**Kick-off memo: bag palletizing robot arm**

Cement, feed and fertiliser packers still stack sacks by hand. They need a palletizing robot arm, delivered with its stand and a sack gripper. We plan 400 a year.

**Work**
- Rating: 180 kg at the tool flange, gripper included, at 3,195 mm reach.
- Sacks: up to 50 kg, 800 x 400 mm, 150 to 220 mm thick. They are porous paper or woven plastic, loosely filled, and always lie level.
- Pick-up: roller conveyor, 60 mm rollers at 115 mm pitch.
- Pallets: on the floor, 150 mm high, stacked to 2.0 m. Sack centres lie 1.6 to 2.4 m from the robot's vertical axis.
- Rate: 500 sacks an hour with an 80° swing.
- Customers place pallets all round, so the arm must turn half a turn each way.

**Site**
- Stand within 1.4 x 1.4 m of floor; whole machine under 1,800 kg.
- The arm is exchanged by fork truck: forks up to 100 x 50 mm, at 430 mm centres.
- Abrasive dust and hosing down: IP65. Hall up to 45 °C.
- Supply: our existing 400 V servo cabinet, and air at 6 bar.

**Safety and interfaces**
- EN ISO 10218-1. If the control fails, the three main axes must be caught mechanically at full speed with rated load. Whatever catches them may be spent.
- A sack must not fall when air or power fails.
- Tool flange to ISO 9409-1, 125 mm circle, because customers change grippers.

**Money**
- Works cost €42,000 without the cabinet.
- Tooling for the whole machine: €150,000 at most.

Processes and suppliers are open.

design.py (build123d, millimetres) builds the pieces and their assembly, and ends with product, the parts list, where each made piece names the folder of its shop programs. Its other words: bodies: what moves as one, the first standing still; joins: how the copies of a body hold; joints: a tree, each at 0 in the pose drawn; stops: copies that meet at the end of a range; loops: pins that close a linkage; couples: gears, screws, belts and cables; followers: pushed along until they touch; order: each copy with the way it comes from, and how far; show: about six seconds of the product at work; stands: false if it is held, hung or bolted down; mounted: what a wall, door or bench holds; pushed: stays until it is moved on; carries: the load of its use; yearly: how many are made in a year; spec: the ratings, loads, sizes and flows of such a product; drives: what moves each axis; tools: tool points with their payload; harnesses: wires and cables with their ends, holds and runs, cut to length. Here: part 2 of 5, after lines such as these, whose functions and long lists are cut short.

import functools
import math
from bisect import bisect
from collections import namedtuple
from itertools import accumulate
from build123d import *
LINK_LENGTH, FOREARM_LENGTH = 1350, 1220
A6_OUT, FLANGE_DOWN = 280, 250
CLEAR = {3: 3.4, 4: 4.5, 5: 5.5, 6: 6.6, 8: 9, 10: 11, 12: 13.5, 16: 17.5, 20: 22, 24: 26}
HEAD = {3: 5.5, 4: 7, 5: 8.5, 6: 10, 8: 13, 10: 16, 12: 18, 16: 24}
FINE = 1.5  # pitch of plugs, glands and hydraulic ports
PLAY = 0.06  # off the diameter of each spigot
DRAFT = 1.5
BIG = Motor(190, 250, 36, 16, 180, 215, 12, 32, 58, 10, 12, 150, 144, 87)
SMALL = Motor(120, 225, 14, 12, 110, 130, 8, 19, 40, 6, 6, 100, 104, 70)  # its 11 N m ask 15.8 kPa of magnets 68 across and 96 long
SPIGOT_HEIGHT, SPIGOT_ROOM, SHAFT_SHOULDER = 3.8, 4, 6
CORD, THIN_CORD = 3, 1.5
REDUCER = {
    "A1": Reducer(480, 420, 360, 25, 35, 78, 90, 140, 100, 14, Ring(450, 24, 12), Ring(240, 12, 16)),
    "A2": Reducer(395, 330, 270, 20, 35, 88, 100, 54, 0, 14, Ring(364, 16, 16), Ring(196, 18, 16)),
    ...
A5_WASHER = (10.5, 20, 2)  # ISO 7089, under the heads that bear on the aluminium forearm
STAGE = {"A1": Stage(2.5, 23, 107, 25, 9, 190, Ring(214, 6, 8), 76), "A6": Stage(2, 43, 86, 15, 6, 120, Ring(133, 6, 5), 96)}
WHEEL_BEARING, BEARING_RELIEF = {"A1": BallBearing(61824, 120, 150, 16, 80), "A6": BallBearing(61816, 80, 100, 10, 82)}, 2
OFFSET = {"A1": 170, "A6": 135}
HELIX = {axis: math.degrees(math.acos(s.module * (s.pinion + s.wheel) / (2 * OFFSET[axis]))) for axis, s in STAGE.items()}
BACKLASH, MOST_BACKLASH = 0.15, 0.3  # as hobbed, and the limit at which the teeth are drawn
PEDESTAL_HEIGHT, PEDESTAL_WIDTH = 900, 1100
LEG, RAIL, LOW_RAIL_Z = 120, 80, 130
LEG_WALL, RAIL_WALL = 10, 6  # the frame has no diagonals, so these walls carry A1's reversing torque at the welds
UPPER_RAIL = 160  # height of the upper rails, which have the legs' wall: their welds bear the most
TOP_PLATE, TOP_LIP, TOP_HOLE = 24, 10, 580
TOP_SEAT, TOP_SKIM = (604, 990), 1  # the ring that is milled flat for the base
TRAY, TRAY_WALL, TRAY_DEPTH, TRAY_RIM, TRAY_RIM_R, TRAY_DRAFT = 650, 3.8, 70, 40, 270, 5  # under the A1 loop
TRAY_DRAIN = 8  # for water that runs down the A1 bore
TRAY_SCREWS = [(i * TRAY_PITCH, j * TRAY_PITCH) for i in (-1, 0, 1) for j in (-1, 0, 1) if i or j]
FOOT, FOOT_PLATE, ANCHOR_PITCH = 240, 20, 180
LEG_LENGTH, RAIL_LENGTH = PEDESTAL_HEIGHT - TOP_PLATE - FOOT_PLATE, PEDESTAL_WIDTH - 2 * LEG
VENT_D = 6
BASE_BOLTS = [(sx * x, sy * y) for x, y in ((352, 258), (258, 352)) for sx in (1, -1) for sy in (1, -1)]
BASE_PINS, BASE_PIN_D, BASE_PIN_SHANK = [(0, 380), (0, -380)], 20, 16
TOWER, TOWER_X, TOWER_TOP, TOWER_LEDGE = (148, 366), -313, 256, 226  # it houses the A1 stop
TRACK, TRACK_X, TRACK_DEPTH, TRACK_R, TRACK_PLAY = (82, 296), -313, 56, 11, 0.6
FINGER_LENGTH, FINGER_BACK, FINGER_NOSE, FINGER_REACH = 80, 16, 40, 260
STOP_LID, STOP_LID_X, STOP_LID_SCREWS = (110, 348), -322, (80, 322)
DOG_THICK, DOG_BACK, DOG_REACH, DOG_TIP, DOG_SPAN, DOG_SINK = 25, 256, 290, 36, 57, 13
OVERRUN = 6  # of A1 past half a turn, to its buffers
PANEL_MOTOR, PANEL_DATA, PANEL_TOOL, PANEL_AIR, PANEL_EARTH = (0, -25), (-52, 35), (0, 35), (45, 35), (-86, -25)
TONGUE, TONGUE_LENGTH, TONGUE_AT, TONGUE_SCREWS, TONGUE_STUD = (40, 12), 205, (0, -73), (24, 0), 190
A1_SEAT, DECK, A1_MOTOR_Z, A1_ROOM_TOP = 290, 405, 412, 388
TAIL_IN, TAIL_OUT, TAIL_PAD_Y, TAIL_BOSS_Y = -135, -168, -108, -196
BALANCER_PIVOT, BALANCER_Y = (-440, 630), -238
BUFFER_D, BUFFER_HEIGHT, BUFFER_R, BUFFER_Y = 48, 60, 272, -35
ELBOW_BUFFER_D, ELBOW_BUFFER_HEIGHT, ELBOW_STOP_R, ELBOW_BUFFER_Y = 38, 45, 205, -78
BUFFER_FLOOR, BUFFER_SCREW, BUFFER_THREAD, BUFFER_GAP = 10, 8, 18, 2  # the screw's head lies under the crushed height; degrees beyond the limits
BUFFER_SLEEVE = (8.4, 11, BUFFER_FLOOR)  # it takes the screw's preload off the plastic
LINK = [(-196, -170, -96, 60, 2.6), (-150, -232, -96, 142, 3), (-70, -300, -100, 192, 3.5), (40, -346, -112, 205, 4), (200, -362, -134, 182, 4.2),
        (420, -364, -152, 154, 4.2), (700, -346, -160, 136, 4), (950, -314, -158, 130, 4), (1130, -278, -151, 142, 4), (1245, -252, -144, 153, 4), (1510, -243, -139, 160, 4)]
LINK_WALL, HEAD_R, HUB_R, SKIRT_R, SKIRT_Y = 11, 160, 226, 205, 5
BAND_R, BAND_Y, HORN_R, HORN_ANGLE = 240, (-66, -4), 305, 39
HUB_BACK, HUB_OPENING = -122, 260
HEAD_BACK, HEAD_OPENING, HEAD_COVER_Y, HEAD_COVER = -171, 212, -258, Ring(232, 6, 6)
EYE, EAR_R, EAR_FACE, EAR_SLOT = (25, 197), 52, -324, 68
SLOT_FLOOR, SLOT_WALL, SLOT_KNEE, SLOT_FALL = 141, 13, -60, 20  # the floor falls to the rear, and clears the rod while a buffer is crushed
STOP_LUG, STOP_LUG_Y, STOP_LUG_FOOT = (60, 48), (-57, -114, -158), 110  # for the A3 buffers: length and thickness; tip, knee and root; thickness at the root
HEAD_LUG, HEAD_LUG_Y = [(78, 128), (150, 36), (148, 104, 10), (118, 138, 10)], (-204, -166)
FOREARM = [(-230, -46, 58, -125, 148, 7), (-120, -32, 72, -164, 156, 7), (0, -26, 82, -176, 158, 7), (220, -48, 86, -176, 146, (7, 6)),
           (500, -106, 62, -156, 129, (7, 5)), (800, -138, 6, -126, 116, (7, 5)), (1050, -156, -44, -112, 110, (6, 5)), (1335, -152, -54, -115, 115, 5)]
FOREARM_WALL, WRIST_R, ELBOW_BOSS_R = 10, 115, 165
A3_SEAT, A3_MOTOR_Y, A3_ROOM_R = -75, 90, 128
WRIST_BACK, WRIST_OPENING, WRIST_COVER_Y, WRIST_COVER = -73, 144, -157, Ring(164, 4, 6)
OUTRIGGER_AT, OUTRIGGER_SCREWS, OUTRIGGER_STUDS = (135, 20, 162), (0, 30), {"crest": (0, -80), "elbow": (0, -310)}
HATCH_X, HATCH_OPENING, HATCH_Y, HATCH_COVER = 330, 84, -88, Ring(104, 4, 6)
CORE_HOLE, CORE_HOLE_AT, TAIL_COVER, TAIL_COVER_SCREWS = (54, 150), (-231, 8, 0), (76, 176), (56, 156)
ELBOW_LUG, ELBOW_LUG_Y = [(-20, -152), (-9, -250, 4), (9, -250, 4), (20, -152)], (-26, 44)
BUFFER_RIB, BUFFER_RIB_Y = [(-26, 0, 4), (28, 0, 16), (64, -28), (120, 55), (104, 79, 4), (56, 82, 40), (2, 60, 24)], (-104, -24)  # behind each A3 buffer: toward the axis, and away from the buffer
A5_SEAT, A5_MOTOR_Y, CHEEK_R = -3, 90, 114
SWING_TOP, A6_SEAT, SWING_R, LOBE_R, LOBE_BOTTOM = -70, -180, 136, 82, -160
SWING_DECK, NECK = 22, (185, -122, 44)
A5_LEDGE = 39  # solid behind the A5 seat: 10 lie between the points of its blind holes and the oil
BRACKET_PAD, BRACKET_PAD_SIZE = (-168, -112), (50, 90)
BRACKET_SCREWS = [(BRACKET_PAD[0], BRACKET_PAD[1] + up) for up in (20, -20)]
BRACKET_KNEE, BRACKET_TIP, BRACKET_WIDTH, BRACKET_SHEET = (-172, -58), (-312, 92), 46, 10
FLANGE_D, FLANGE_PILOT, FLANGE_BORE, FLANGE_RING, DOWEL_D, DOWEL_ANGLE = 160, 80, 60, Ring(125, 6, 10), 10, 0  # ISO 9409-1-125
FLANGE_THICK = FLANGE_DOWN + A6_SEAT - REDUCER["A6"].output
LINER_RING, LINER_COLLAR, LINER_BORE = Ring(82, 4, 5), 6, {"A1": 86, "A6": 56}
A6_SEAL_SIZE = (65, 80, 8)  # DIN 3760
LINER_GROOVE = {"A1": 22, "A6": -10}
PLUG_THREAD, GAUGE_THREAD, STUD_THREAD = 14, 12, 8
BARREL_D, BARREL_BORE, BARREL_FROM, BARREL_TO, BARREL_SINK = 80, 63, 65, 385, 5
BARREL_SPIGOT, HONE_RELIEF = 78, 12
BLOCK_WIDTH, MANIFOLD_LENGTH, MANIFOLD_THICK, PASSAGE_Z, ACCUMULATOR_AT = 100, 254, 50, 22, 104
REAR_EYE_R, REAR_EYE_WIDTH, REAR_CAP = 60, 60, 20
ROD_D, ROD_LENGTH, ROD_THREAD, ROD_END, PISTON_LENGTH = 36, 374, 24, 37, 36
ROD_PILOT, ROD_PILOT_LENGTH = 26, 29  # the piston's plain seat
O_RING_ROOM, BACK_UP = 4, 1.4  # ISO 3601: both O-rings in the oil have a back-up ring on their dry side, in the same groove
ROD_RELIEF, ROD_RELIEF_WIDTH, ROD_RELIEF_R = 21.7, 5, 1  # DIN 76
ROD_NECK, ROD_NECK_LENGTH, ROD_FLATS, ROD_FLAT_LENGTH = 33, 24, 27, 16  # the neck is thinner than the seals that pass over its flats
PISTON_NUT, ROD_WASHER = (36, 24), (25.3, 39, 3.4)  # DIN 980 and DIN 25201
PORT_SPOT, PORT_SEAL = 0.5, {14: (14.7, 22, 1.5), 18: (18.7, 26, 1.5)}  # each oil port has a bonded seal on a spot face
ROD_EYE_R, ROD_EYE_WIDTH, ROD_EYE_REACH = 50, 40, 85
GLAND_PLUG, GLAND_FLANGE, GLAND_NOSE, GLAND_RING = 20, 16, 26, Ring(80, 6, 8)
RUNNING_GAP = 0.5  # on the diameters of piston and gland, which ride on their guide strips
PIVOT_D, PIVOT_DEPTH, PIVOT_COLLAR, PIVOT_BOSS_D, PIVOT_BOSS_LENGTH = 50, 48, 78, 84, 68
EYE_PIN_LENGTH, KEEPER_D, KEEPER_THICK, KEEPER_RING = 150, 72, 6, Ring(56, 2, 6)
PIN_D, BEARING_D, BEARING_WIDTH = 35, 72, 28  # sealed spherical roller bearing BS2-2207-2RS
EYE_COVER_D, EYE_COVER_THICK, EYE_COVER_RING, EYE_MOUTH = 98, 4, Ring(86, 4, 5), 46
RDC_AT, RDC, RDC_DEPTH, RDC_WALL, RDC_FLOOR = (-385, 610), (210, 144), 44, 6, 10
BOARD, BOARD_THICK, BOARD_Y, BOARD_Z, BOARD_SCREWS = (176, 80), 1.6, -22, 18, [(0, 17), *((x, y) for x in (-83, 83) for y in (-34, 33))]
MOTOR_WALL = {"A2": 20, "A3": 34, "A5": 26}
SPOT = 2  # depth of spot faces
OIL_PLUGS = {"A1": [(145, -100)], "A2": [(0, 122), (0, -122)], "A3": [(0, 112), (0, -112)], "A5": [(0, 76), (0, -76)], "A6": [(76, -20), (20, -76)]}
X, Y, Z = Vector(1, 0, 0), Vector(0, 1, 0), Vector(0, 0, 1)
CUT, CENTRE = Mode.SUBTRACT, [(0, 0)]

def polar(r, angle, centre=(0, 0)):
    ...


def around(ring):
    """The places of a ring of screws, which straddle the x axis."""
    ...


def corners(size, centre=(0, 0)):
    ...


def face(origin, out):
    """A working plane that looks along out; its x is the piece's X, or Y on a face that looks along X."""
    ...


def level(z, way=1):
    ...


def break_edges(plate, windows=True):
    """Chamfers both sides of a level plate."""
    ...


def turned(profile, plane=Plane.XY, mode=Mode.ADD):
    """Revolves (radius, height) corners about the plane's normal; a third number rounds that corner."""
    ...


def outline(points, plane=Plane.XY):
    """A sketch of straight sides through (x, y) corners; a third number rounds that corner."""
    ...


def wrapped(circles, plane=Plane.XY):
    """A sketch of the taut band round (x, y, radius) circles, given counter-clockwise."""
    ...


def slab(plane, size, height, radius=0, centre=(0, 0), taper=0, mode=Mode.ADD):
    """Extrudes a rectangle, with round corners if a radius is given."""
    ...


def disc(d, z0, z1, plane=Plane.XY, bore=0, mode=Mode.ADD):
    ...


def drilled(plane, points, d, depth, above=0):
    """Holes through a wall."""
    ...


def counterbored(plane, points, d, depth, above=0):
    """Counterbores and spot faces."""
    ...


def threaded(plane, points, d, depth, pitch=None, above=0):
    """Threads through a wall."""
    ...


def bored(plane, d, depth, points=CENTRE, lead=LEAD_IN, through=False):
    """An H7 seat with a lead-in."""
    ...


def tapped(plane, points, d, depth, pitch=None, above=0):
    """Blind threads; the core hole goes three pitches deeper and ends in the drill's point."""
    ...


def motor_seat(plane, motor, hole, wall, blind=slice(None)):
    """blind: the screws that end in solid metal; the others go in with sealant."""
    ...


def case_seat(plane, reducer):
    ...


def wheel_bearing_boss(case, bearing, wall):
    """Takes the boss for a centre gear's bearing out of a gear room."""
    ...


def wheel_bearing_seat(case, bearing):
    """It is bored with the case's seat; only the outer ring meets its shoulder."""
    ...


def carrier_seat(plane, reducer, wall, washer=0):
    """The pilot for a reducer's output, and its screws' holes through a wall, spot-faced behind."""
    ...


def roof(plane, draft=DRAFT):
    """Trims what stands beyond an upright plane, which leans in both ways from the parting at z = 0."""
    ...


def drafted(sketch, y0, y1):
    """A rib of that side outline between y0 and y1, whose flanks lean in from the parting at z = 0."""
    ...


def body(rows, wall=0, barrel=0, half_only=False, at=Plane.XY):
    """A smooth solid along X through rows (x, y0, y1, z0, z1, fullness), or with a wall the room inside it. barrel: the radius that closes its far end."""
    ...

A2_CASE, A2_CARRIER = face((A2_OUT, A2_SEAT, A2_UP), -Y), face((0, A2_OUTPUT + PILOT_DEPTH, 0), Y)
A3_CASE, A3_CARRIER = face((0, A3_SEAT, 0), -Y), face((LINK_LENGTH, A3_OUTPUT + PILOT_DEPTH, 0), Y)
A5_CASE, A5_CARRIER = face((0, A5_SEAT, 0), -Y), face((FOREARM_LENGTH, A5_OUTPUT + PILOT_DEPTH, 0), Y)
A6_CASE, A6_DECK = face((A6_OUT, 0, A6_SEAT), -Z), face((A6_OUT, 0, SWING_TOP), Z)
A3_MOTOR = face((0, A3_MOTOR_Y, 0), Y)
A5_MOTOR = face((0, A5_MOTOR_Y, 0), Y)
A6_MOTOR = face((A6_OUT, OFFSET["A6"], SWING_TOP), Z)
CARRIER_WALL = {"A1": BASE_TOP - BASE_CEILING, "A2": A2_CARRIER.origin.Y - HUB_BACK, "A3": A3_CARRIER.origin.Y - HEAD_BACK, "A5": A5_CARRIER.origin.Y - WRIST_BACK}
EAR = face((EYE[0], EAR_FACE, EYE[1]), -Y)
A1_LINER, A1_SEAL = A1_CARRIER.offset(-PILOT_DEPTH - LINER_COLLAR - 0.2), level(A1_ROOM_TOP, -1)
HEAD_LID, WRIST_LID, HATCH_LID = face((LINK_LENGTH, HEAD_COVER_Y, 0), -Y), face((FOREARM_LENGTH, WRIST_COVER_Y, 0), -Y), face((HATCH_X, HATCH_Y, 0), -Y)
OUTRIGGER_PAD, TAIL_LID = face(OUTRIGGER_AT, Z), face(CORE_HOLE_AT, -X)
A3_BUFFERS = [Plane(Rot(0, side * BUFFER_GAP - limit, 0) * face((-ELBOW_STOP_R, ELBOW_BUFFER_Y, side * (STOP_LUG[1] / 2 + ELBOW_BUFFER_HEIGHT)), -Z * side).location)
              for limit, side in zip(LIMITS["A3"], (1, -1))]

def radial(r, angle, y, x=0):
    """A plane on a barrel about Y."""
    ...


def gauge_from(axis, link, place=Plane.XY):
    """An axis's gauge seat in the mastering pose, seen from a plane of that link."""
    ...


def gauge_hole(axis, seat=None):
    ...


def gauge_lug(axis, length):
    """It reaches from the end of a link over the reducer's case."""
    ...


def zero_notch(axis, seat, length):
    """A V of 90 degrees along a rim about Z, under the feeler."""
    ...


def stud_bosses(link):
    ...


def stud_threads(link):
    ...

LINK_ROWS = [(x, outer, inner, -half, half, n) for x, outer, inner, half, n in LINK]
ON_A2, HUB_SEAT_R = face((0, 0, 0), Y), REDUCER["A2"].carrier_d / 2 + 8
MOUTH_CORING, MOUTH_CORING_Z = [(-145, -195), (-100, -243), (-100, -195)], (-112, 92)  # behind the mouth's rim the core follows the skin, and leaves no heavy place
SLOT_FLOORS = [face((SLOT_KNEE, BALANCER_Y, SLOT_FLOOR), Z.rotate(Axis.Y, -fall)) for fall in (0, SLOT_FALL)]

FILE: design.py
def elbow_stop_lug():
    """It stands under the head and meets one of the forearm's buffers at each end of A3."""
    (length, thick), (tip, knee, root), x = STOP_LUG, STOP_LUG_Y, LINK_LENGTH - ELBOW_STOP_R
    side = [(tip - 1, thick / 2, 2), (knee, thick / 2, 20), (root, STOP_LUG_FOOT / 2)]
    with BuildPart() as lug:
        extrude(outline([(tip, 0), *side, *[(y, -z, *r) for y, z, *r in side[::-1]]], Plane.YZ.offset(x)), 2 * length, both=True)
        rear, front, pad = x - length / 2, x + length / 2, A3_CARRIER.origin.Y - SPOT  # a gusset runs down to the reducer's pad
        plan = outline([(rear, 0), (front, 0), (front, knee + 4, 20), (front + 36, pad), (front + 56, pad), (front + 56, root - 4), (rear, root - 4)])
        add(extrude(plan, STOP_LUG_FOOT, both=True, taper=DRAFT, mode=Mode.PRIVATE), mode=Mode.INTERSECT)
    return lug.part


@functools.cache
def link_outside():
    with BuildPart() as link:
        add(body(LINK_ROWS, barrel=HEAD_R))
        roof(face((LINK[0][0] + 0.5, 0, 0), -X))
        turned([(0, SKIRT_Y), (HUB_R, SKIRT_Y), (HUB_R - 4, -118, 40), (170, -165), (0, -165)], ON_A2)
        with BuildSketch(Plane.XZ, mode=Mode.PRIVATE) as band:  # the band with the two horns that meet the A2 buffers
            Circle(BAND_R)
            add(outline([(0, 0), (BAND_R - 4, -16), (BAND_R + 12, 0), (*polar(HORN_R + 8, HORN_ANGLE), 6)]))
            add(outline([(-20, 0), (-12, -HORN_R, 6), (34, -HORN_R, 30), polar(BAND_R - 2, -48)]))
        add(drafted(band.sketch, *BAND_Y))
        add(drafted(wrapped([(*EYE, EAR_R), (EYE[0] - 10, 45, 80)], Plane.XZ), EAR_FACE - 8, -150))
        turned([(0, 0), (132, 0), (146, -30), (0, -30)], A3_CARRIER)
        turned([(0, 0), (126, 0), (142, -30), (0, -30)], HEAD_LID)
        add(elbow_stop_lug())
        add(drafted(Pos(LINK_LENGTH, 0, 0) * outline(HEAD_LUG, Plane.XZ), *HEAD_LUG_Y))
        gauge_lug("A3", 70)
        stud_bosses("link arm")
        slot = EAR_SLOT / 2
        for floor, (start, length) in zip(SLOT_FLOORS, ((175, 330), (10, 150))):
            across = Plane(floor.origin, x_dir=Y, z_dir=floor.x_dir).offset(start)
            extrude(outline([(2 - slot, 0, 8), (slot - 2, 0, 8), (slot + 3, 139), (-slot - 3, 139)], across), -length, mode=CUT)
    return link.part


def link_openings(prints=0):
    """The mouths through which the output screws of A2 and A3 are driven."""
    return [disc(HUB_OPENING, HUB_BACK, -372 - prints, ON_A2, mode=Mode.PRIVATE), disc(HEAD_OPENING, HEAD_COVER_Y - HEAD_BACK, 1 + prints, HEAD_LID, mode=Mode.PRIVATE)]


@functools.cache
def link_room():
    with BuildPart() as room:
        add(body(LINK_ROWS[1:], LINK_WALL, barrel=HEAD_R))
        disc(2 * HUB_R + 20, HUB_BACK - 1, 0, ON_A2, mode=CUT)
        for floor in SLOT_FLOORS:  # the walls of the balancer's slot
            slab(floor.offset(-SLOT_WALL), (330, EAR_SLOT + 28), 200, centre=(22, 0), mode=CUT)
        slab(level(152), (260, 800), 200, mode=CUT)  # both of the balancer's ears are solid
        slab(Plane.YZ.offset(-HUB_OPENING / 2 + 22), (200, 500), -100, centre=(-300, 0), mode=CUT)  # no feather edge at the mouth
        extrude(outline(MOUTH_CORING, level(MOUTH_CORING_Z[0])), MOUTH_CORING_Z[1] - MOUTH_CORING_Z[0])
        disc(2 * ELBOW_STOP_R + 70, 10, -CARRIER_WALL["A3"] - 1, A3_CARRIER, mode=CUT)
        disc(HEAD_COVER.circle + 24, 10, -20, HEAD_LID, mode=CUT)
    return room.solids().sort_by(SortBy.VOLUME)[-1]


def link_skirt_room(stock=0, prints=0):
    """The room for the A2 reducer inside the hub's skirt."""
    return turned([(0, stock), (HUB_SEAT_R - stock * 8 / 21, stock), (HUB_SEAT_R + 8, -21, 6), (SKIRT_R - 2, -21, 18), (SKIRT_R + 2, 100), (SKIRT_R + 2, 101 + prints), (0, 101 + prints)], A2_CARRIER, Mode.PRIVATE)


def make_link_arm():
    with BuildPart() as link:
        add(link_outside())
        for room in (link_room(), *link_openings()):
            add(room, mode=CUT)
        add(link_skirt_room(), mode=CUT)
        carrier_seat(A2_CARRIER, REDUCER["A2"], CARRIER_WALL["A2"])
        carrier_seat(A3_CARRIER, REDUCER["A3"], CARRIER_WALL["A3"])
        tapped(HEAD_LID, around(HEAD_COVER), HEAD_COVER.screw, 12)
        counterbored(EAR, CENTRE, KEEPER_D + 4, 0, above=10)
        bored(EAR, PIN_D, EYE_PIN_LENGTH + 2)
        turned([(0, 0), (PIN_D / 2 - 0.15, 0), (0, -0.3 * (PIN_D - 0.3))], EAR.offset(-EYE_PIN_LENGTH - 2), CUT)  # the drill's point
        tapped(EAR, around(KEEPER_RING), KEEPER_RING.screw, 13)
        stud_threads("link arm")
        gauge_hole("A2")
        gauge_hole("A3")
    return link.part


# ================================================================ Forearm
def buffer_ribs():
    """They reach out beside the A3 reducer's flange."""
    with BuildPart() as ribs:
        for seat in A3_BUFFERS:
            side = [((at := seat.from_local_coords((along, 0, -back))).X, at.Z, *r) for along, back, *r in BUFFER_RIB]
            add(drafted(outline(side, Plane.XZ), *BUFFER_RIB_Y))
        disc(2 * ELBOW_BOSS_R + 8, -4, 60, A3_CASE, mode=CUT)
    return ribs.part


@functools.cache
def forearm_outside():
    with BuildPart() as arm:
        add(body(FOREARM, barrel=WRIST_R))
        roof(face((FOREARM[0][0] + 0.5, 0, 0), -X))
        turned([(0, 0), (ELBOW_BOSS_R, 0), (ELBOW_BOSS_R, -45, 30), (135, -95), (0, -95)], A3_CASE)
        turned([(0, 0), (136, 0), (150, -34), (0, -34)], A3_MOTOR)
        turned([(0, 0), (92, 0), (102, -24), (0, -24)], A5_CARRIER)
        turned([(0, 0), (92, 0), (102, -24), (0, -24)], WRIST_LID)
        turned([(0, 0), (62, 0), (80, -40), (0, -40)], HATCH_LID)
        add(buffer_ribs())
        with BuildPart() as pad:  # mounting pad on the tail
            slab(level(110), (50, 88), 60, 10, (-200, 8), taper=2)
            fillet(pad.edges().group_by(Axis.Z)[-1], 5)
        slab(OUTRIGGER_PAD.offset(-18), (50, 80), 18, 24, taper=30)
        add(drafted(outline(ELBOW_LUG, Plane.XZ), *ELBOW_LUG_Y))
        slab(TAIL_LID, TAIL_COVER, -10, 10)
        gauge_lug("A5", 60)
        stud_bosses("forearm")
    return arm.part


def forearm_openings(prints=0):
    """The A3 gear room, the tail's core hole, the hatch, and the mouth for the output screws of A5."""
    floor = A3_SEAT - A3_MOTOR_Y + MOTOR_WALL["A3"]
    r, step = REDUCER["A3"].body_d / 2 - 4, -REDUCER["A3"].spigot - 6
    return [turned([(0, 1 + prints), (r, 1 + prints), (r, step), (A3_ROOM_R, step - 10), (A3_ROOM_R, floor, 6), (92, floor, 6), (82, floor - 16, 6), (0, floor - 16)], A3_CASE, Mode.PRIVATE),
            slab(TAIL_LID.offset(-30), CORE_HOLE, 31 + prints, 26, mode=Mode.PRIVATE),
            disc(HATCH_OPENING, -60, 1 + prints, HATCH_LID, mode=Mode.PRIVATE),
            disc(WRIST_OPENING, WRIST_COVER_Y - WRIST_BACK, 1 + prints, WRIST_LID, mode=Mode.PRIVATE)]


@functools.cache
def forearm_room():
    with BuildPart() as room:
        add(body(FOREARM, FOREARM_WALL, barrel=WRIST_R))
        slab(face((FOREARM[0][0] + 16, 0, 0), -X), (400, 400), 20, mode=CUT)
        disc(2 * A3_ROOM_R + 36, -100, 100, ON_A2, mode=CUT)
        slab(Plane.XY, (150, 400), 200, mode=CUT)
        disc(2 * ELBOW_BOSS_R, 0, -38, A3_CASE, mode=CUT)
        disc(2 * WRIST_R, 10, -CARRIER_WALL["A5"] - 1, A5_CARRIER, mode=CUT)
        disc(2 * WRIST_R, 10, -22, WRIST_LID, mode=CUT)
    return room.part


def make_forearm():
    with BuildPart() as arm:
        add(forearm_outside())
        for room in (forearm_room(), *forearm_openings()):
            add(room, mode=CUT)
        case_seat(A3_CASE, REDUCER["A3"])
        motor_seat(A3_MOTOR, BIG, STAGE["A1"].hole, MOTOR_WALL["A3"])
        threaded(A3_MOTOR, OIL_PLUGS["A3"], PLUG_THREAD, MOTOR_WALL["A3"], FINE)
        carrier_seat(A5_CARRIER, REDUCER["A5"], CARRIER_WALL["A5"], A5_WASHER[1])
        tapped(WRIST_LID, around(WRIST_COVER), WRIST_COVER.screw, 12)
        tapped(HATCH_LID, around(HATCH_COVER), HATCH_COVER.screw, 12)
        tapped(OUTRIGGER_PAD, corners(OUTRIGGER_SCREWS), 8, 12)
        tapped(TAIL_LID, corners(TAIL_COVER_SCREWS), 5, 11)
        for seat in A3_BUFFERS:
            tapped(seat, CENTRE, BUFFER_SCREW, BUFFER_THREAD)
        stud_threads("forearm")
        gauge_hole("A5")
    return arm.part


# ================================================================ Swing housing
BRACKET_SEAT, DECK_SEAT_R = Plane.YZ.offset(A6_OUT), 52


@functools.cache
def swing_outside():
    with BuildPart() as swing:
        with BuildPart() as cheek:
            extrude(wrapped([(0, 0, CHEEK_R), NECK], Plane.XZ), A5_MOTOR_Y - 4, dir=Y, taper=2)
            fillet(cheek.faces().sort_by(Axis.Y)[-1].edges(), 14)
        turned([(0, 0), (CHEEK_R - 3, 0), (CHEEK_R - 2, -6), (0, -6)], A5_CASE)
        turned([(0, 0), (90, 0), (94, -6), (0, -6)], A5_MOTOR)
        depth = A6_SEAT - SWING_TOP
        turned([(0, 0), (DECK_SEAT_R, 0), (DECK_SEAT_R + 2, -SPOT), (SWING_R - 4, -SPOT), (SWING_R, -8, 6), (SWING_R - 6, depth + 8, 10), (SWING_R - 14, depth), (0, depth)], A6_DECK)
        with BuildPart() as lobe:
            extrude(wrapped([(0, 14, SWING_R - 14), (0, OFFSET["A6"], LOBE_R)], A6_DECK.offset(-SPOT)), SWING_TOP - LOBE_BOTTOM + 10, dir=-Z, taper=3)
            slab(face((A6_OUT, OFFSET["A6"] + LOBE_R, LOBE_BOTTOM), (0, *polar(1, -88))), (600, 800), 50, mode=CUT)
            fillet(lobe.faces().sort_by(Axis.Z)[0].edges(), 10)
        turned([(0, 0), (LOBE_R - 5, 0), (LOBE_R - 2, -3), (0, -3)], A6_MOTOR)
        slab(face((A6_OUT - 12, -116, BRACKET_PAD[1]), -Y), (32, 72), 70, 3, taper=DRAFT)  # lug for the hose bracket
    return swing.part


def swing_rooms(prints=0):
    """The gear rooms of A5 and A6."""
    r5, r6, ceiling = REDUCER["A5"].body_d / 2 - 3, REDUCER["A6"].body_d / 2 - 3, A6_SEAT - SWING_TOP + SWING_DECK
    floor = A5_SEAT - A5_MOTOR_Y + MOTOR_WALL["A5"]
    with BuildPart() as room:
        turned([(0, 1 + prints), (r6, 1 + prints), (r6, -50), (r6 + 14, -56, 4), (r6 + 14, ceiling + 4, 6), (r6 + 3, ceiling + 4), (r6 - 1, ceiling), (0, ceiling)], A6_CASE)  # a ledge lies under the motor's blind holes
        wheel_bearing_boss(A6_CASE, WHEEL_BEARING["A6"], 8)
        turned([(0, -SWING_DECK), (53, -SWING_DECK), (53, -62, 8), (0, -62)], A6_MOTOR)
    with BuildPart() as cheek:
        extrude(wrapped([(30, -20, 70), (124, -102, 38)], Plane.XZ.offset(-26)), 46, dir=Y)  # the hollow of the neck
        fillet(cheek.edges().filter_by(Plane.XZ), 6)
        disc(2 * r5 + 6, floor, floor - 20, A5_CASE, mode=CUT)
        turned([(0, 0), (CHEEK_R + 20, 0), (CHEEK_R, -A5_LEDGE, 6), (0, -A5_LEDGE)], A5_CASE, CUT)
        turned([(0, 1 + prints), (r5 - prints / 20, 1 + prints), (r5, A5_SEAT), (r5, floor), (0, floor)], A5_CASE)
    return [cheek.part, room.part]

def make_swing_housing():
    with BuildPart() as swing:
        add(swing_outside())
        for room in swing_rooms():
            add(room, mode=CUT)
        case_seat(A5_CASE, REDUCER["A5"])
        case_seat(A6_CASE, REDUCER["A6"])
        wheel_bearing_seat(A6_CASE, WHEEL_BEARING["A6"])
        motor_seat(A5_MOTOR, SMALL, REDUCER["A5"].sun_d + 10, MOTOR_WALL["A5"])
        motor_seat(A6_MOTOR, SMALL, STAGE["A6"].hole, SWING_DECK)
        slab(BRACKET_SEAT, BRACKET_PAD_SIZE, 10, centre=BRACKET_PAD, mode=CUT)
        bored(A6_DECK, REDUCER["A6"].bore, SWING_DECK, through=True)
        tapped(A6_DECK, around(LINER_RING), LINER_RING.screw, 8)
        threaded(A5_MOTOR, OIL_PLUGS["A5"], PLUG_THREAD, MOTOR_WALL["A5"], FINE)
        counterbored(A6_DECK, OIL_PLUGS["A6"], 24, 2 * SPOT)
        threaded(A6_DECK.offset(-2 * SPOT), OIL_PLUGS["A6"], PLUG_THREAD, SWING_DECK - 2 * SPOT, FINE)
        tapped(BRACKET_SEAT, BRACKET_SCREWS, 8, 16)
        stud_threads("swing housing")
    return swing.part


# ================================================================ Pedestal
def square_tube(side, wall, length, depth=0):
    """depth: its size along x, if it isn't square."""
    depth = depth or side
    slab(Plane.XY, (depth, side), length, 2 * wall)
    slab(Plane.XY, (depth - 2 * wall, side - 2 * wall), length, wall, mode=CUT)


def make_leg():
    with BuildPart() as leg:
        square_tube(LEG, LEG_WALL, LEG_LENGTH)
        drilled(face((LEG / 2, 0, 30), X), CENTRE, VENT_D, LEG_WALL)
    return leg.part


def make_rail():
    with BuildPart() as rail:
        square_tube(RAIL, RAIL_WALL, RAIL_LENGTH)
        drilled(face((RAIL / 2, 0, RAIL_LENGTH / 2), X), CENTRE, VENT_D, RAIL_WALL)
    return rail.part


def make_upper_rail():
    with BuildPart() as rail:
        square_tube(RAIL, LEG_WALL, RAIL_LENGTH, UPPER_RAIL)
        drilled(face((UPPER_RAIL / 2, 0, RAIL_LENGTH / 2), X), CENTRE, VENT_D, LEG_WALL)
    return rail.part


def cut_holes(points, d):
    """Round holes in the sketch of a laser-cut blank."""
    with Locations(*points):
        Circle(d / 2, mode=CUT)


def make_foot():
    with BuildPart() as foot:
        with BuildSketch():
            RectangleRounded(FOOT, FOOT, 15)
            cut_holes(corners((ANCHOR_PITCH, ANCHOR_PITCH)), CLEAR[20])
        extrude(amount=FOOT_PLATE)
    return foot.part


def make_top_plate():
    side = PEDESTAL_WIDTH + 2 * TOP_LIP
    with BuildPart() as plate:
        with BuildSketch(level(-TOP_PLATE)):
            RectangleRounded(side, side, 20)
            cut_holes(CENTRE, TOP_HOLE)  # the A1 output screws are driven and the loop is laid through it
        extrude(amount=TOP_PLATE + TOP_SKIM)
        break_edges(plate, windows=False)
        disc(TOP_SEAT[1], 0, TOP_SKIM, bore=TOP_SEAT[0], mode=CUT)
        threaded(Plane.XY, BASE_BOLTS, 24, TOP_PLATE)
        bored(Plane.XY, BASE_PIN_SHANK, TOP_PLATE, BASE_PINS, 0.5, through=True)
        tapped(level(-TOP_PLATE, -1), TRAY_SCREWS, 6, 12)
    return plate.part


def tray_side(up):
    """The profile of the tray's underside, or of what lies that far above it."""
    lean, crest, foot, floor = math.tan(math.radians(TRAY_DRAFT)), up - TRAY_WALL + TRAY_RIM, up - TRAY_WALL, up - TRAY_WALL - TRAY_DEPTH
    half = lambda z: 7 + up / math.cos(math.radians(TRAY_DRAFT)) + lean * (TRAY_RIM - TRAY_WALL - z)
    return [(0, floor), (TRAY_RIM_R - half(floor), floor, 30 - up), (TRAY_RIM_R - half(crest), crest, 6 + up), (TRAY_RIM_R + half(crest), crest, 6 + up),
            (TRAY_RIM_R + half(foot), foot, 7 - up), (TOP_SEAT[0] / 2, foot)]


def make_loop_tray():
    """It closes the base from beneath. The A1 loop slides on its seamless floor, and its rounded rim stands up through the top plate and keeps the loop off steel and iron."""
    with BuildPart() as tray:
        slab(Plane.XY, (TRAY, TRAY), -TRAY_WALL)
        disc(TOP_SEAT[0], -TRAY_WALL, 0, mode=CUT)
        turned(tray_side(0) + tray_side(TRAY_WALL)[::-1])
        drilled(Plane.XY, TRAY_SCREWS, CLEAR[6], TRAY_WALL)
        drilled(level(-TRAY_DEPTH), CENTRE, TRAY_DRAIN, TRAY_WALL)
    return tray.part


PRESS = 0.04  # on the diameter of pressed pins
LOCATING_PIN = [(0, -22), (7, -22), ((BASE_PIN_SHANK + PRESS) / 2, -20), ((BASE_PIN_SHANK + PRESS) / 2, 0), ((BASE_PIN_D - PLAY) / 2, 0), ((BASE_PIN_D - PLAY) / 2, 18), (7, 26), (0, 26)]
PIN_FLATS, PIN_COLLAR = 14, 0.8  # the collar lies in the lead-in of the base's hole


def make_round_pin():
    with BuildPart() as pin:
        turned(LOCATING_PIN)
    return pin.part


def make_flatted_pin():
    with BuildPart() as pin:
        turned(LOCATING_PIN)
        for side in (1, -1):
            slab(level(PIN_COLLAR), (30, 10), 30, centre=(0, side * (PIN_FLATS / 2 + 5)), mode=CUT)
    return pin.part


# ================================================================ Stops
DOG_SCREWS = [around(REDUCER["A1"].case_ring)[k] for k in range(-4, 4)]
FINGER_HEIGHT = TRACK_DEPTH - 1
FINGER_STEP = A1_SEAT - REDUCER["A1"].flange - DOG_THICK - TOWER_TOP + TRACK_DEPTH
FINGER_TRAVEL = (TRACK[1] - FINGER_NOSE) / 2 - BUFFER_HEIGHT


def bush(outer, bore, length, edge=0.5):
    """The profile of a plain bush with broken edges."""
    a, b = bore / 2, outer / 2
    return [(a, edge), (a + edge, 0), (b - edge, 0), (b, edge), (b, length - edge), (b - edge, length), (a + edge, length), (a, length - edge)]


def crush_profile(d, height):
    r, hole, well = d / 2, BUFFER_SLEEVE[1] / 2, (HEAD[BUFFER_SCREW] + 1) / 2
    return [(hole, 0), (r - 0.5, 0), (r, 0.5), (r, height - 2), (r - 2, height), (well, height), (well, BUFFER_FLOOR), (hole, BUFFER_FLOOR)]


def make_turned(profile):
    with BuildPart() as piece:
        turned(profile)
    return piece.part


def make_buffer():
    return make_turned(crush_profile(BUFFER_D, BUFFER_HEIGHT))


def make_elbow_buffer():
    return make_turned(crush_profile(ELBOW_BUFFER_D, ELBOW_BUFFER_HEIGHT))


def make_stop_dog():
    """Its flanks lean by the overrun, so that they lie flat on the finger at the stop."""
    root = DOG_TIP / 2 + DOG_REACH * math.tan(math.radians(OVERRUN))
    with BuildPart() as dog:
        with BuildSketch() as plan:
            Circle(DOG_BACK)
            add(outline([(0, -root), (DOG_REACH, -DOG_TIP / 2), (DOG_REACH, DOG_TIP / 2), (0, root)]))
            add(outline([(0, 0), polar(2 * DOG_REACH, -DOG_SPAN), polar(2 * DOG_REACH, DOG_SPAN)]), mode=Mode.INTERSECT)
            Circle(REDUCER["A1"].body_d / 2 + 1, mode=CUT)
            fillet([v for v in plan.vertices() if abs(v.Y) > 1], 4)
        extrude(amount=DOG_THICK)
        drilled(level(DOG_THICK), DOG_SCREWS, CLEAR[12], DOG_THICK)
        counterbored(level(DOG_THICK), DOG_SCREWS, HEAD[12] + 2, DOG_SINK)
    return dog.part


def finger_plan():
    half, tip = (TRACK[0] - TRACK_PLAY) / 2, -TRACK_X - FINGER_REACH
    side = [(-half, FINGER_LENGTH / 2, 3), (FINGER_BACK - half, FINGER_LENGTH / 2, 3), (FINGER_BACK - half, FINGER_NOSE / 2, 8.5), (tip, FINGER_NOSE / 2, 3)]
    return outline(side + [(x, -y, r) for x, y, r in side[::-1]])


def make_stop_finger():
    """The dog drags it along its greased track until it meets a buffer, so that A1 passes half a turn each way. Its long back runs past the buffer and keeps it from cocking.
    It stays where the dog last left it. A hit at full speed is a crash, after which buffer, finger, dog and the dog's screws are renewed."""
    with BuildPart() as finger:
        extrude(finger_plan(), FINGER_HEIGHT)
        slab(Plane.YZ.offset((TRACK[0] - TRACK_PLAY) / 2), (FINGER_LENGTH, 2 * FINGER_STEP), TRACK[0], mode=CUT)  # the nose lies over the tower's ledge
    return finger.part


def make_stop_lid():
    with BuildPart() as lid:
        with BuildSketch():
            RectangleRounded(*STOP_LID, 16)
            cut_holes(corners(STOP_LID_SCREWS), CLEAR[8])
        extrude(amount=KEEPER_THICK)
        break_edges(lid)
    return lid.part


# ================================================================ Helical stages, liners and tool flange
def pitch_radius(axis, teeth):
    return OFFSET[axis] * teeth / (STAGE[axis].pinion + STAGE[axis].wheel)


def gear_outline(axis, teeth):
    """Involute teeth of 20 degrees as seen along the axis, one of them on the x axis."""
    module, pitch_r = STAGE[axis].module, pitch_radius(axis, teeth)
    pressure = math.atan(math.tan(math.radians(20)) / math.cos(math.radians(HELIX[axis])))
    base_r, tip_r, root_r = pitch_r * math.cos(pressure), pitch_r + module, pitch_r - 1.25 * module
    involute = lambda a: math.tan(a) - a
    half = lambda r: math.degrees(math.pi / (2 * teeth) - MOST_BACKLASH / (4 * pitch_r) + involute(pressure) - involute(math.acos(min(base_r / r, 1))))
    foot_r = max(base_r, root_r)
    radii = [foot_r + (k / 5) ** 2 * (tip_r - foot_r) for k in range(6)]
    edges = []
    for k in range(teeth):
        at, step = k * 360 / teeth, 360 / teeth
        up, down = [polar(r, at - half(r)) for r in radii], [polar(r, at + half(r)) for r in radii[::-1]]
        root = [polar(root_r, at + a) for a in (half(root_r), step / 2, step - half(root_r))]
        edges += [Edge.make_spline(flank) for flank in (up, down)] + [Edge.make_three_point_arc(*arc) for arc in ((up[-1], polar(tip_r, at), down[0]), root)]
        if foot_r > root_r:
            edges += [Edge.make_line(polar(root_r, at - half(root_r)), up[0]), Edge.make_line(down[-1], root[0])]
    return Face(Wire(edges))


STAGE_MOTOR = {"A1": BIG, "A6": SMALL}


def keyway_top(motor):
    """DIN 6885, from the axis."""
    return motor.shaft / 2 + {10: 3.3, 6: 2.8}[motor.key]


def keyway(motor, length):
    slab(Plane.XY, (keyway_top(motor), motor.key), length, centre=(keyway_top(motor) / 2, 0), mode=CUT)


def pinion_blank(axis):
    """z = 0 at the motor's flange."""
    stage, motor = STAGE[axis], STAGE_MOTOR[axis]
    bore, hub, tip, end = (motor.shaft + 0.02) / 2, motor.shaft / 2 + 9, pitch_radius(axis, stage.pinion) + stage.module, motor.reach + 1
    start = end - stage.width - 2
    return [(bore, SHAFT_SHOULDER + 0.5), (bore + 0.5, SHAFT_SHOULDER), (hub - 1, SHAFT_SHOULDER), (hub, SHAFT_SHOULDER + 1), (hub, start), (tip, start), (tip, end), (bore, end)]


def wheel_blank(axis):
    stage = STAGE[axis]
    bore, tip, web = stage.pilot / 2, pitch_radius(axis, stage.wheel) + stage.module, stage.width - stage.dish
    return [(bore, 1), (bore + 1, 0), (tip, 0), (tip, stage.width), (tip - 15, stage.width), (tip - 20, web), (bore, web)]


def twist(axis, teeth, length):
    """Degrees that the teeth wind over that length."""
    return math.degrees(length * math.tan(math.radians(HELIX[axis])) / pitch_radius(axis, teeth))


def toothed(blank, axis, teeth, hand):
    """The blank's body inside the roots, and the teeth on its rim; hand: 1 right, -1 left."""
    module, tip = STAGE[axis].module, max(r for r, z in blank)
    z0, z1 = sorted(z for r, z in blank if r == tip)
    add(Solid.extrude_linear_with_rotation(Pos(0, 0, z0) * gear_outline(axis, teeth), (0, 0, z0), (0, 0, z1 - z0), hand * twist(axis, teeth, z1 - z0)))
    disc(2 * (tip - 2.5 * module), z0, z1, mode=CUT)
    turned([(min(r, tip - 2.4 * module), z) for r, z in blank])


def make_pinion(axis):
    with BuildPart() as pinion:
        toothed(pinion_blank(axis), axis, STAGE[axis].pinion, 1)
        keyway(STAGE_MOTOR[axis], STAGE_MOTOR[axis].reach + 1)
    return pinion.part


def make_wheel(axis):
    stage = STAGE[axis]
    with BuildPart() as wheel:
        toothed(wheel_blank(axis), axis, stage.wheel, -1)
        drilled(level(stage.width - stage.dish), around(stage.ring), CLEAR[stage.ring.screw], stage.width - stage.dish)
    return wheel.part


def make_a1_pinion():
    return make_pinion("A1")


def make_a6_pinion():
    return make_pinion("A6")


def make_a1_wheel():
    return make_wheel("A1")


def make_a6_wheel():
    return make_wheel("A6")


FLANGE_SPIGOT, FLANGE_SPIGOT_ROOM, FLANGE_SINK = 100, 8, 9
FLANGE_TOP, FLANGE_LEDGE = FLANGE_THICK + FLANGE_SPIGOT_ROOM - 1, FLANGE_THICK + FLANGE_SPIGOT_ROOM - 0.8 * CORD
A6_SEAL_Z = FLANGE_TOP - A6_SEAL_SIZE[2]
LINER_GROOVE_D = {"A1": 95.3, "A6": 63.6}
SEAL_LEAD = {"A1": (2.8, 8), "A6": (2, 5)}  # ISO 6194 lead-ins of the hardened and ground journals: depth and length


def base_liner_shape():
    """Pressed into the base, it leads the harness through the A1 reducer"""
    r, bore, top, (lead, run) = REDUCER["A1"].bore / 2, LINER_BORE["A1"] / 2, A1_MOTOR_Z - A1_LINER.origin.Z, SEAL_LEAD["A1"]
    return [(bore, -21), (bore + 3, -24), (r - 0.5, -24), (r + PRESS, -22), (r + PRESS, 0), (r + 8, 0), (r + 8, LINER_COLLAR), (r - 0.1, LINER_COLLAR),
            (r - 0.1, top - run), (r - 0.1 - lead, top), (bore + 2, top), (bore, top - 3)]


def wrist_liner_shape():
    """It keeps the A6 oil out of the wrist's bore; the flange's lip seal runs on its lower end"""
    r, bore, journal, end = (REDUCER["A6"].bore - 0.1) / 2, LINER_BORE["A6"] / 2, A6_SEAL_SIZE[0] / 2, A6_SEAL_Z - 2 - FLANGE_DOWN - SWING_TOP
    lead, run = SEAL_LEAD["A6"]
    return [(bore, end + 1), (bore + 1, end), (journal - lead, end), (journal, end + run), (journal, end + 14), (r, end + 16), (r, 0),
            (48, 0), (48, LINER_COLLAR - 1), (47, LINER_COLLAR), (bore + 3, LINER_COLLAR), (bore, LINER_COLLAR - 3)]


def make_base_liner():
    with BuildPart() as liner:
        turned(base_liner_shape())
        grooves([LINER_GROOVE["A1"]], LINER_GROOVE_D["A1"])
    return liner.part


def make_wrist_liner():
    with BuildPart() as liner:
        turned(wrist_liner_shape())
        grooves([LINER_GROOVE["A6"]], LINER_GROOVE_D["A6"], THIN_CORD)
        drilled(level(LINER_COLLAR), around(LINER_RING), CLEAR[LINER_RING.screw], LINER_COLLAR)
    return liner.part


FLANGE = [(FLANGE_BORE / 2, 8), (FLANGE_PILOT / 2, 8), (FLANGE_PILOT / 2, 1), (FLANGE_PILOT / 2 + 1, 0), (FLANGE_D / 2 - 1, 0), (FLANGE_D / 2, 1), (FLANGE_D / 2, FLANGE_THICK),
          ((FLANGE_SPIGOT - PLAY) / 2, FLANGE_THICK), ((FLANGE_SPIGOT - PLAY) / 2, FLANGE_LEDGE), (46.2, FLANGE_LEDGE), (46.2, FLANGE_TOP),
          (A6_SEAL_SIZE[1] / 2 + 0.5, FLANGE_TOP), (A6_SEAL_SIZE[1] / 2, FLANGE_TOP - 1), (A6_SEAL_SIZE[1] / 2, A6_SEAL_Z), (34, A6_SEAL_Z), (34, A6_SEAL_Z - 3), (FLANGE_BORE / 2, A6_SEAL_Z - 4)]
DOWEL_AT = [polar(FLANGE_RING.circle / 2, DOWEL_ANGLE)]


def output_places(axis):
    """The screws of a reducer's output. Those of A6 stand between the tool's threads and the dowel."""
    return around(REDUCER[axis].carrier_ring)


def make_tool_flange():
    ring, under = REDUCER["A6"].carrier_ring, level(0, -1)
    with BuildPart() as flange:
        turned(FLANGE)
        threaded(under, around(FLANGE_RING), FLANGE_RING.screw, FLANGE_THICK)
        drilled(under, output_places("A6"), CLEAR[ring.screw], FLANGE_THICK)
        counterbored(under, output_places("A6"), 14, FLANGE_SINK)
        bored(under, DOWEL_D, FLANGE_THICK, DOWEL_AT, 0.5, through=True)
        zero_notch("A6", gauge_from("A6", "flange"), FLANGE_THICK)
    return flange.part


# ================================================================ Balancer
def grooves(places, bottom, cord=CORD):
    """O-ring grooves, a third wider than the cord."""
    half = cord * 2 / 3
    for z in places:
        disc(bottom + 20, z - half, z + half, bore=bottom, mode=CUT)


EYE_COVER_SEAT, BEARING_SINK = face((0, -ROD_EYE_WIDTH / 2, 0), -Y), (ROD_EYE_WIDTH - BEARING_WIDTH) / 2
NIPPLES = {"rear": radial(REAR_EYE_R, 225, 0), "rod": radial(ROD_EYE_R, 210, 0)}
EYE_COVER = [(EYE_MOUTH / 2, 2 - BEARING_SINK), (BEARING_D / 2 - 4, 2 - BEARING_SINK), (BEARING_D / 2 - 4, 0.2 - BEARING_SINK), (BEARING_D / 2 - 0.6, 0.2 - BEARING_SINK),
             (BEARING_D / 2 - 0.1, 1 - BEARING_SINK), (BEARING_D / 2 - 0.1, 0), (EYE_COVER_D / 2, 0), (EYE_COVER_D / 2, EYE_COVER_THICK - 0.5), (EYE_COVER_D / 2 - 0.5, EYE_COVER_THICK),
             (EYE_MOUTH / 2, EYE_COVER_THICK)]


def bearing_seat(width, nipple):
    """A shoulder and a cover hold the outer ring, and close in on the pin to keep the grease."""
    depth = BEARING_SINK + BEARING_WIDTH
    bored(EYE_COVER_SEAT, BEARING_D - PRESS, depth)
    counterbored(EYE_COVER_SEAT.offset(-depth), CENTRE, BEARING_D - 8, 2)
    drilled(EYE_COVER_SEAT.offset(-depth - 2), CENTRE, EYE_MOUTH, (width - BEARING_WIDTH) / 2 - 2)
    tapped(EYE_COVER_SEAT, around(EYE_COVER_RING), EYE_COVER_RING.screw, 9)
    threaded(nipple, CENTRE, 6, nipple.origin.length - BEARING_D / 2 + 1)


GROOVE = 2.45
BARREL_LENGTH, SPIGOT_R = BARREL_TO - BARREL_FROM, (BARREL_SPIGOT - 0.04) / 2
BARREL_END = [(BARREL_BORE / 2 + 1, 0), (SPIGOT_R - 0.5, 0), (SPIGOT_R, 0.5), (SPIGOT_R, BARREL_SINK + 1), (BARREL_D / 2, BARREL_SINK + 2)]
BARREL = [(BARREL_BORE / 2, HONE_RELIEF + 2), (BARREL_BORE / 2 + 1, HONE_RELIEF), *BARREL_END, *[(r, BARREL_LENGTH - z) for r, z in BARREL_END[::-1]], (BARREL_BORE / 2, BARREL_LENGTH - 4)]
ROD_R, PILOT_R, ROD_TAIL, ROD_TRACK = (ROD_D - PLAY) / 2, (ROD_PILOT - PLAY) / 2, PISTON_LENGTH + PISTON_NUT[1] + 2, ROD_LENGTH - ROD_NECK_LENGTH - 6
ROD_FLAT_FACES = [face((0, side * ROD_FLATS / 2, ROD_LENGTH - ROD_NECK_LENGTH / 2), Y * side) for side in (1, -1)]


def rod_thread(root, tip):
    """The profile of a threaded end, from its rounded relief to its tip."""
    out, r, core = math.copysign(1, tip - root), ROD_THREAD / 2, ROD_RELIEF / 2
    start = root + out * ROD_RELIEF_WIDTH
    return [(core, root, ROD_RELIEF_R), (core, start, ROD_RELIEF_R), (r, start), (r, tip - 1.5 * out), (r - 1.5, tip), (0, tip)]


ROD = [*rod_thread(-ROD_PILOT_LENGTH, -ROD_TAIL)[::-1], (ROD_THREAD / 2, -ROD_PILOT_LENGTH), (PILOT_R, 3 - ROD_PILOT_LENGTH), (PILOT_R, 0, 0.8), (ROD_R - 0.5, 0), (ROD_R, 0.5),
       (ROD_R, ROD_TRACK), (ROD_NECK / 2, ROD_LENGTH - ROD_NECK_LENGTH), (ROD_NECK / 2, ROD_LENGTH - 0.3), (ROD_NECK / 2 - 0.3, ROD_LENGTH), *rod_thread(ROD_LENGTH, ROD_LENGTH + ROD_END)]
Seal = namedtuple("Seal", "runs_on bottom start width")  # the diameter that it slides on, and its groove: ISO 5597, 7425 and 6195
PISTON_SEAL, PISTON_GUIDES = Seal(BARREL_BORE, 53, 14, 8), [Seal(BARREL_BORE, 60, z, 5.6) for z in (3, 27.4)]
ROD_GUIDE, BUFFER_SEAL, ROD_SEAL, WIPER = Seal(ROD_D, 39, -16, 9.7), Seal(ROD_D, 46.7, -1, 4.2), Seal(ROD_D, 44, 8, 6.3), Seal(ROD_D, 44, 19, 5)
WIPER_MOUTH, WIPER_HEIGHT = 41.5, 8  # ISO 6195 type A: the lip stands out through the groove's outer wall
PISTON, GLAND_R = bush(BARREL_BORE - RUNNING_GAP, ROD_PILOT, PISTON_LENGTH, 1), (ROD_D + RUNNING_GAP) / 2
GLAND = [(GLAND_R, 1 - GLAND_PLUG), (GLAND_R + 1, -GLAND_PLUG), (BARREL_BORE / 2 - 1, -GLAND_PLUG), ((BARREL_BORE - PLAY) / 2, 2 - GLAND_PLUG), ((BARREL_BORE - PLAY) / 2, 0),
         (49, 0), (49, GLAND_FLANGE - 1), (48, GLAND_FLANGE), (29, GLAND_FLANGE), (29, GLAND_NOSE - 1), (28, GLAND_NOSE),
         (WIPER_MOUTH / 2 + 0.3, GLAND_NOSE), (WIPER_MOUTH / 2, GLAND_NOSE - 0.3), (WIPER_MOUTH / 2, WIPER.start), (GLAND_R, WIPER.start)]
GLAND_GROOVE, PISTON_GROOVE = Seal(BARREL_BORE, BARREL_BORE - 2 * GROOVE, -12, O_RING_ROOM + BACK_UP), Seal(ROD_PILOT, 30.7, 20.6, O_RING_ROOM + BACK_UP)
BEARING_AT = TAIL_BOSS_Y - BALANCER_Y - BEARING_WIDTH / 2
PIVOT_END = BEARING_AT + BEARING_WIDTH - 0.5
PIVOT_PIN = [(0, -PIVOT_DEPTH), (PIVOT_D / 2 - 1, -PIVOT_DEPTH), ((PIVOT_D + 1.5 * PRESS) / 2, 3 - PIVOT_DEPTH), ((PIVOT_D + 1.5 * PRESS) / 2, 0, 1), (PIVOT_COLLAR / 2, 0), (PIVOT_COLLAR / 2, 9),
             (22, 9, 3), (22, BEARING_AT), (PIN_D / 2, BEARING_AT, 0.8), (PIN_D / 2, PIVOT_END - 1), (PIN_D / 2 - 1, PIVOT_END), (0, PIVOT_END)]
EYE_PIN = [(0, -EYE_PIN_LENGTH), (PIN_D / 2 - 1.5, -EYE_PIN_LENGTH), ((PIN_D - 0.03) / 2, 4 - EYE_PIN_LENGTH), ((PIN_D - 0.03) / 2, 0), (KEEPER_D / 2, 0),
           (KEEPER_D / 2, KEEPER_THICK - 1), (KEEPER_D / 2 - 1, KEEPER_THICK), (0, KEEPER_THICK)]
EYE_SPACER = bush(44, PIN_D + 1, 18.5)
BREATHER_THREAD, BREATHER_PORT, BREATHER_X = 12, face((REAR_EYE_R, 0, 54), X), 28
ACCUMULATOR_THREAD, PASSAGE_D, GAUGE_PORT = 18, 10, face((75, -BLOCK_WIDTH / 2, PASSAGE_Z), -Y)
ACCUMULATOR_PORTS = [face((side * ACCUMULATOR_AT, 0, 0), -Z) for side in (-1, 1)]
PASSAGE_ENDS = [face((side * MANIFOLD_LENGTH / 2, 0, PASSAGE_Z), X * side) for side in (1, -1)]  # the lower one first


def oil_port(seat, thread, depth):
    counterbored(seat, CENTRE, PORT_SEAL[thread][1] + 4, PORT_SPOT)
    tapped(seat.offset(-PORT_SPOT), CENTRE, thread, depth, FINE)


def seal_grooves(*seals):
    for seal in seals:
        disc(max(seal[:2]), seal.start, seal.start + seal.width, bore=min(seal[:2]), mode=CUT)


def rear_eye_outline():
    with BuildSketch(Plane.XZ, mode=Mode.PRIVATE) as side:
        Circle(REAR_EYE_R)
        Rectangle(2 * REAR_EYE_R, BARREL_FROM + BARREL_SINK, align=(Align.CENTER, Align.MIN))
    return side.sketch


def make_rear_eye():
    top = BARREL_FROM + BARREL_SINK
    with BuildPart() as eye:
        extrude(rear_eye_outline(), BLOCK_WIDTH / 2, both=True)
        for side in (1, -1):  # the eye is narrower than the barrel's cap
            slab(level(top - REAR_CAP), (200, 40), -200, centre=(0, side * (REAR_EYE_WIDTH / 2 + 20)), mode=CUT)
        counterbored(face((0, -REAR_EYE_WIDTH / 2, 0), -Y), CENTRE, EYE_COVER_D + 1, (REAR_EYE_WIDTH - ROD_EYE_WIDTH) / 2)
        bearing_seat(REAR_EYE_WIDTH, NIPPLES["rear"])
        bored(level(top), BARREL_SPIGOT, BARREL_SINK, lead=0.5)
        drilled(level(BARREL_FROM), [(BREATHER_X, 0)], 6, BARREL_FROM - BREATHER_PORT.origin.Z)  # the room behind the piston breathes through a filter
        tapped(BREATHER_PORT, CENTRE, BREATHER_THREAD, REAR_EYE_R - BREATHER_X, FINE)
    return eye.part


def make_barrel():
    """Its spigots are turned with the bore. Barrel and manifold are honed as one after welding, and the hone runs out in the relief."""
    return make_turned(BARREL)


def make_manifold():
    """The cylinder's head: a cross passage leads the oil from the rod's side to both accumulators."""
    with BuildPart() as block:
        slab(Plane.XY, (MANIFOLD_LENGTH, BLOCK_WIDTH), MANIFOLD_THICK, 25)
        bored(level(MANIFOLD_THICK), BARREL_BORE, MANIFOLD_THICK, through=True)
        tapped(level(MANIFOLD_THICK), around(GLAND_RING), GLAND_RING.screw, 17)
        bored(level(0, -1), BARREL_SPIGOT, BARREL_SINK, lead=0.5)
        for seat in ACCUMULATOR_PORTS:
            oil_port(seat, ACCUMULATOR_THREAD, 15)
        for seat in (*PASSAGE_ENDS, GAUGE_PORT):
            oil_port(seat, PLUG_THREAD, 12)
        for seat in PASSAGE_ENDS:
            drilled(seat, CENTRE, PASSAGE_D, (MANIFOLD_LENGTH - BARREL_BORE) / 2 + 2)
        drilled(GAUGE_PORT, CENTRE, 6, BLOCK_WIDTH / 2 - 3)
    return block.part


def make_piston_rod():
    """A spanner holds it by its flats while nut and eye are drawn to 350 N m: 73 kN, which no pull up to the bursting pressure opens."""
    with BuildPart() as rod:
        turned(ROD)
        for flat in ROD_FLAT_FACES:
            slab(flat, (ROD_NECK, ROD_FLAT_LENGTH), ROD_NECK - ROD_FLATS, mode=CUT)
    return rod.part


def make_piston():
    """The O-ring in its bore seals on the rod's pilot."""
    with BuildPart() as piston:
        turned(PISTON)
        seal_grooves(PISTON_SEAL, *PISTON_GUIDES, PISTON_GROOVE)
    return piston.part


def make_gland():
    with BuildPart() as gland:
        turned(GLAND)
        seal_grooves(GLAND_GROOVE, ROD_GUIDE, BUFFER_SEAL, ROD_SEAL, WIPER)
        drilled(level(GLAND_FLANGE), around(GLAND_RING), CLEAR[GLAND_RING.screw], GLAND_FLANGE)
    return gland.part


def make_rod_eye():
    with BuildPart() as eye:
        with BuildSketch(Plane.XZ) as side:
            Circle(ROD_EYE_R)
            Rectangle(ROD_EYE_WIDTH, ROD_EYE_REACH, align=(Align.CENTER, Align.MAX))
            fillet([v for v in side.vertices() if -ROD_EYE_R < v.Y < -1], 16)
        extrude(amount=ROD_EYE_WIDTH / 2, both=True)
        bearing_seat(ROD_EYE_WIDTH, NIPPLES["rod"])
        tapped(level(-ROD_EYE_REACH, -1), CENTRE, ROD_THREAD, ROD_END, FINE)
    return eye.part


def make_eye_cover():
    with BuildPart() as cover:
        turned(EYE_COVER)
        drilled(level(EYE_COVER_THICK), around(EYE_COVER_RING), CLEAR[EYE_COVER_RING.screw], EYE_COVER_THICK)
    return cover.part


def make_pivot_pin():
    """Pressed into the tail; an M16 from behind draws its collar onto the boss, so that the fit doesn't gape."""
    with BuildPart() as pin:
        turned(PIVOT_PIN)
        tapped(level(PIVOT_END), CENTRE, 12, 22)
        tapped(level(-PIVOT_DEPTH, -1), CENTRE, 16, 28)
    return pin.part


def make_end_cap():
    """It keeps the balancer on its pivot, and the A1 pinion on its shaft."""
    with BuildPart() as cap:
        with BuildSketch():
            Circle(22)
            cut_holes(CENTRE, CLEAR[12])
        extrude(amount=KEEPER_THICK)
    return cap.part


def make_eye_pin():
    with BuildPart() as pin:
        turned(EYE_PIN)
        drilled(level(KEEPER_THICK), around(KEEPER_RING), CLEAR[KEEPER_RING.screw], KEEPER_THICK)
    return pin.part


def make_eye_spacer():
    return make_turned(EYE_SPACER)


# ================================================================ Covers, boxes and the converter board
COVER_SHEET = 3
BRACKET_STUDS = {"knee": (BRACKET_KNEE[0] - 30, BRACKET_KNEE[1] + 32), "tip": (BRACKET_TIP[0] + 14, BRACKET_TIP[1] - 15)}
MOTOR_SOCKET_SCREWS, MOTOR_SOCKET_WINDOW = (130, 32), (112, 35)  # bulkhead housing of size 24 B
TONGUE_SEAT = Plane((0, TONGUE[1] / 2, TONGUE_LENGTH - TONGUE_STUD), x_dir=(-0.2, 0, -1), z_dir=Y)
PANEL_THREADS = {PANEL_DATA: 20, PANEL_TOOL: 16, PANEL_AIR: 16}

RDC_WALL_FACE, CABLE_GLAND = face((0, RDC[1] / 2, BOARD_Z + 6), Y), 16


def make_cover(ring):
    with BuildPart() as cover:
        with BuildSketch():
            Circle(ring.circle / 2 + 9)
            cut_holes(around(ring), CLEAR[ring.screw])
        extrude(amount=COVER_SHEET)
    return cover.part


def make_elbow_cover():
    return make_cover(HEAD_COVER)


def make_wrist_cover():
    return make_cover(WRIST_COVER)


def make_hatch_cover():
    return make_cover(HATCH_COVER)


def make_tail_cover():
    """It shuts the forearm's core hole; all four covers are laid in sealant."""
    with BuildPart() as cover:
        with BuildSketch():
            RectangleRounded(*TAIL_COVER, 10)
            cut_holes(corners(TAIL_COVER_SCREWS), CLEAR[5])
        extrude(amount=COVER_SHEET)
    return cover.part


def make_hose_bracket():
    with BuildPart() as bracket:
        with BuildSketch():
            half = BRACKET_WIDTH / 2
            add(wrapped([(*BRACKET_SCREWS[1], half), (*BRACKET_KNEE, half)]))
            run = Vector(BRACKET_TIP) - Vector(BRACKET_KNEE)
            with Locations(Vector(BRACKET_KNEE) + run * 0.55):
                RectangleRounded(run.length * 1.15, BRACKET_WIDTH - 4, 6, rotation=math.degrees(math.atan2(run.Y, run.X)))
            cut_holes(BRACKET_SCREWS, CLEAR[8])
        extrude(amount=BRACKET_SHEET)
        threaded(level(BRACKET_SHEET), list(BRACKET_STUDS.values()), STUD_THREAD, BRACKET_SHEET)
    return bracket.part


def make_outrigger():
    """It holds the harness clear of the elbow."""
    with BuildPart() as bar:
        with BuildSketch():
            add(wrapped([(0, OUTRIGGER_SCREWS[1] / 2, 20), (*OUTRIGGER_STUDS["elbow"], 14)]))
            cut_holes(corners(OUTRIGGER_SCREWS), CLEAR[8])
        extrude(amount=BRACKET_SHEET)
        break_edges(bar)
        threaded(level(BRACKET_SHEET), list(OUTRIGGER_STUDS.values()), STUD_THREAD, BRACKET_SHEET)
    return bar.part
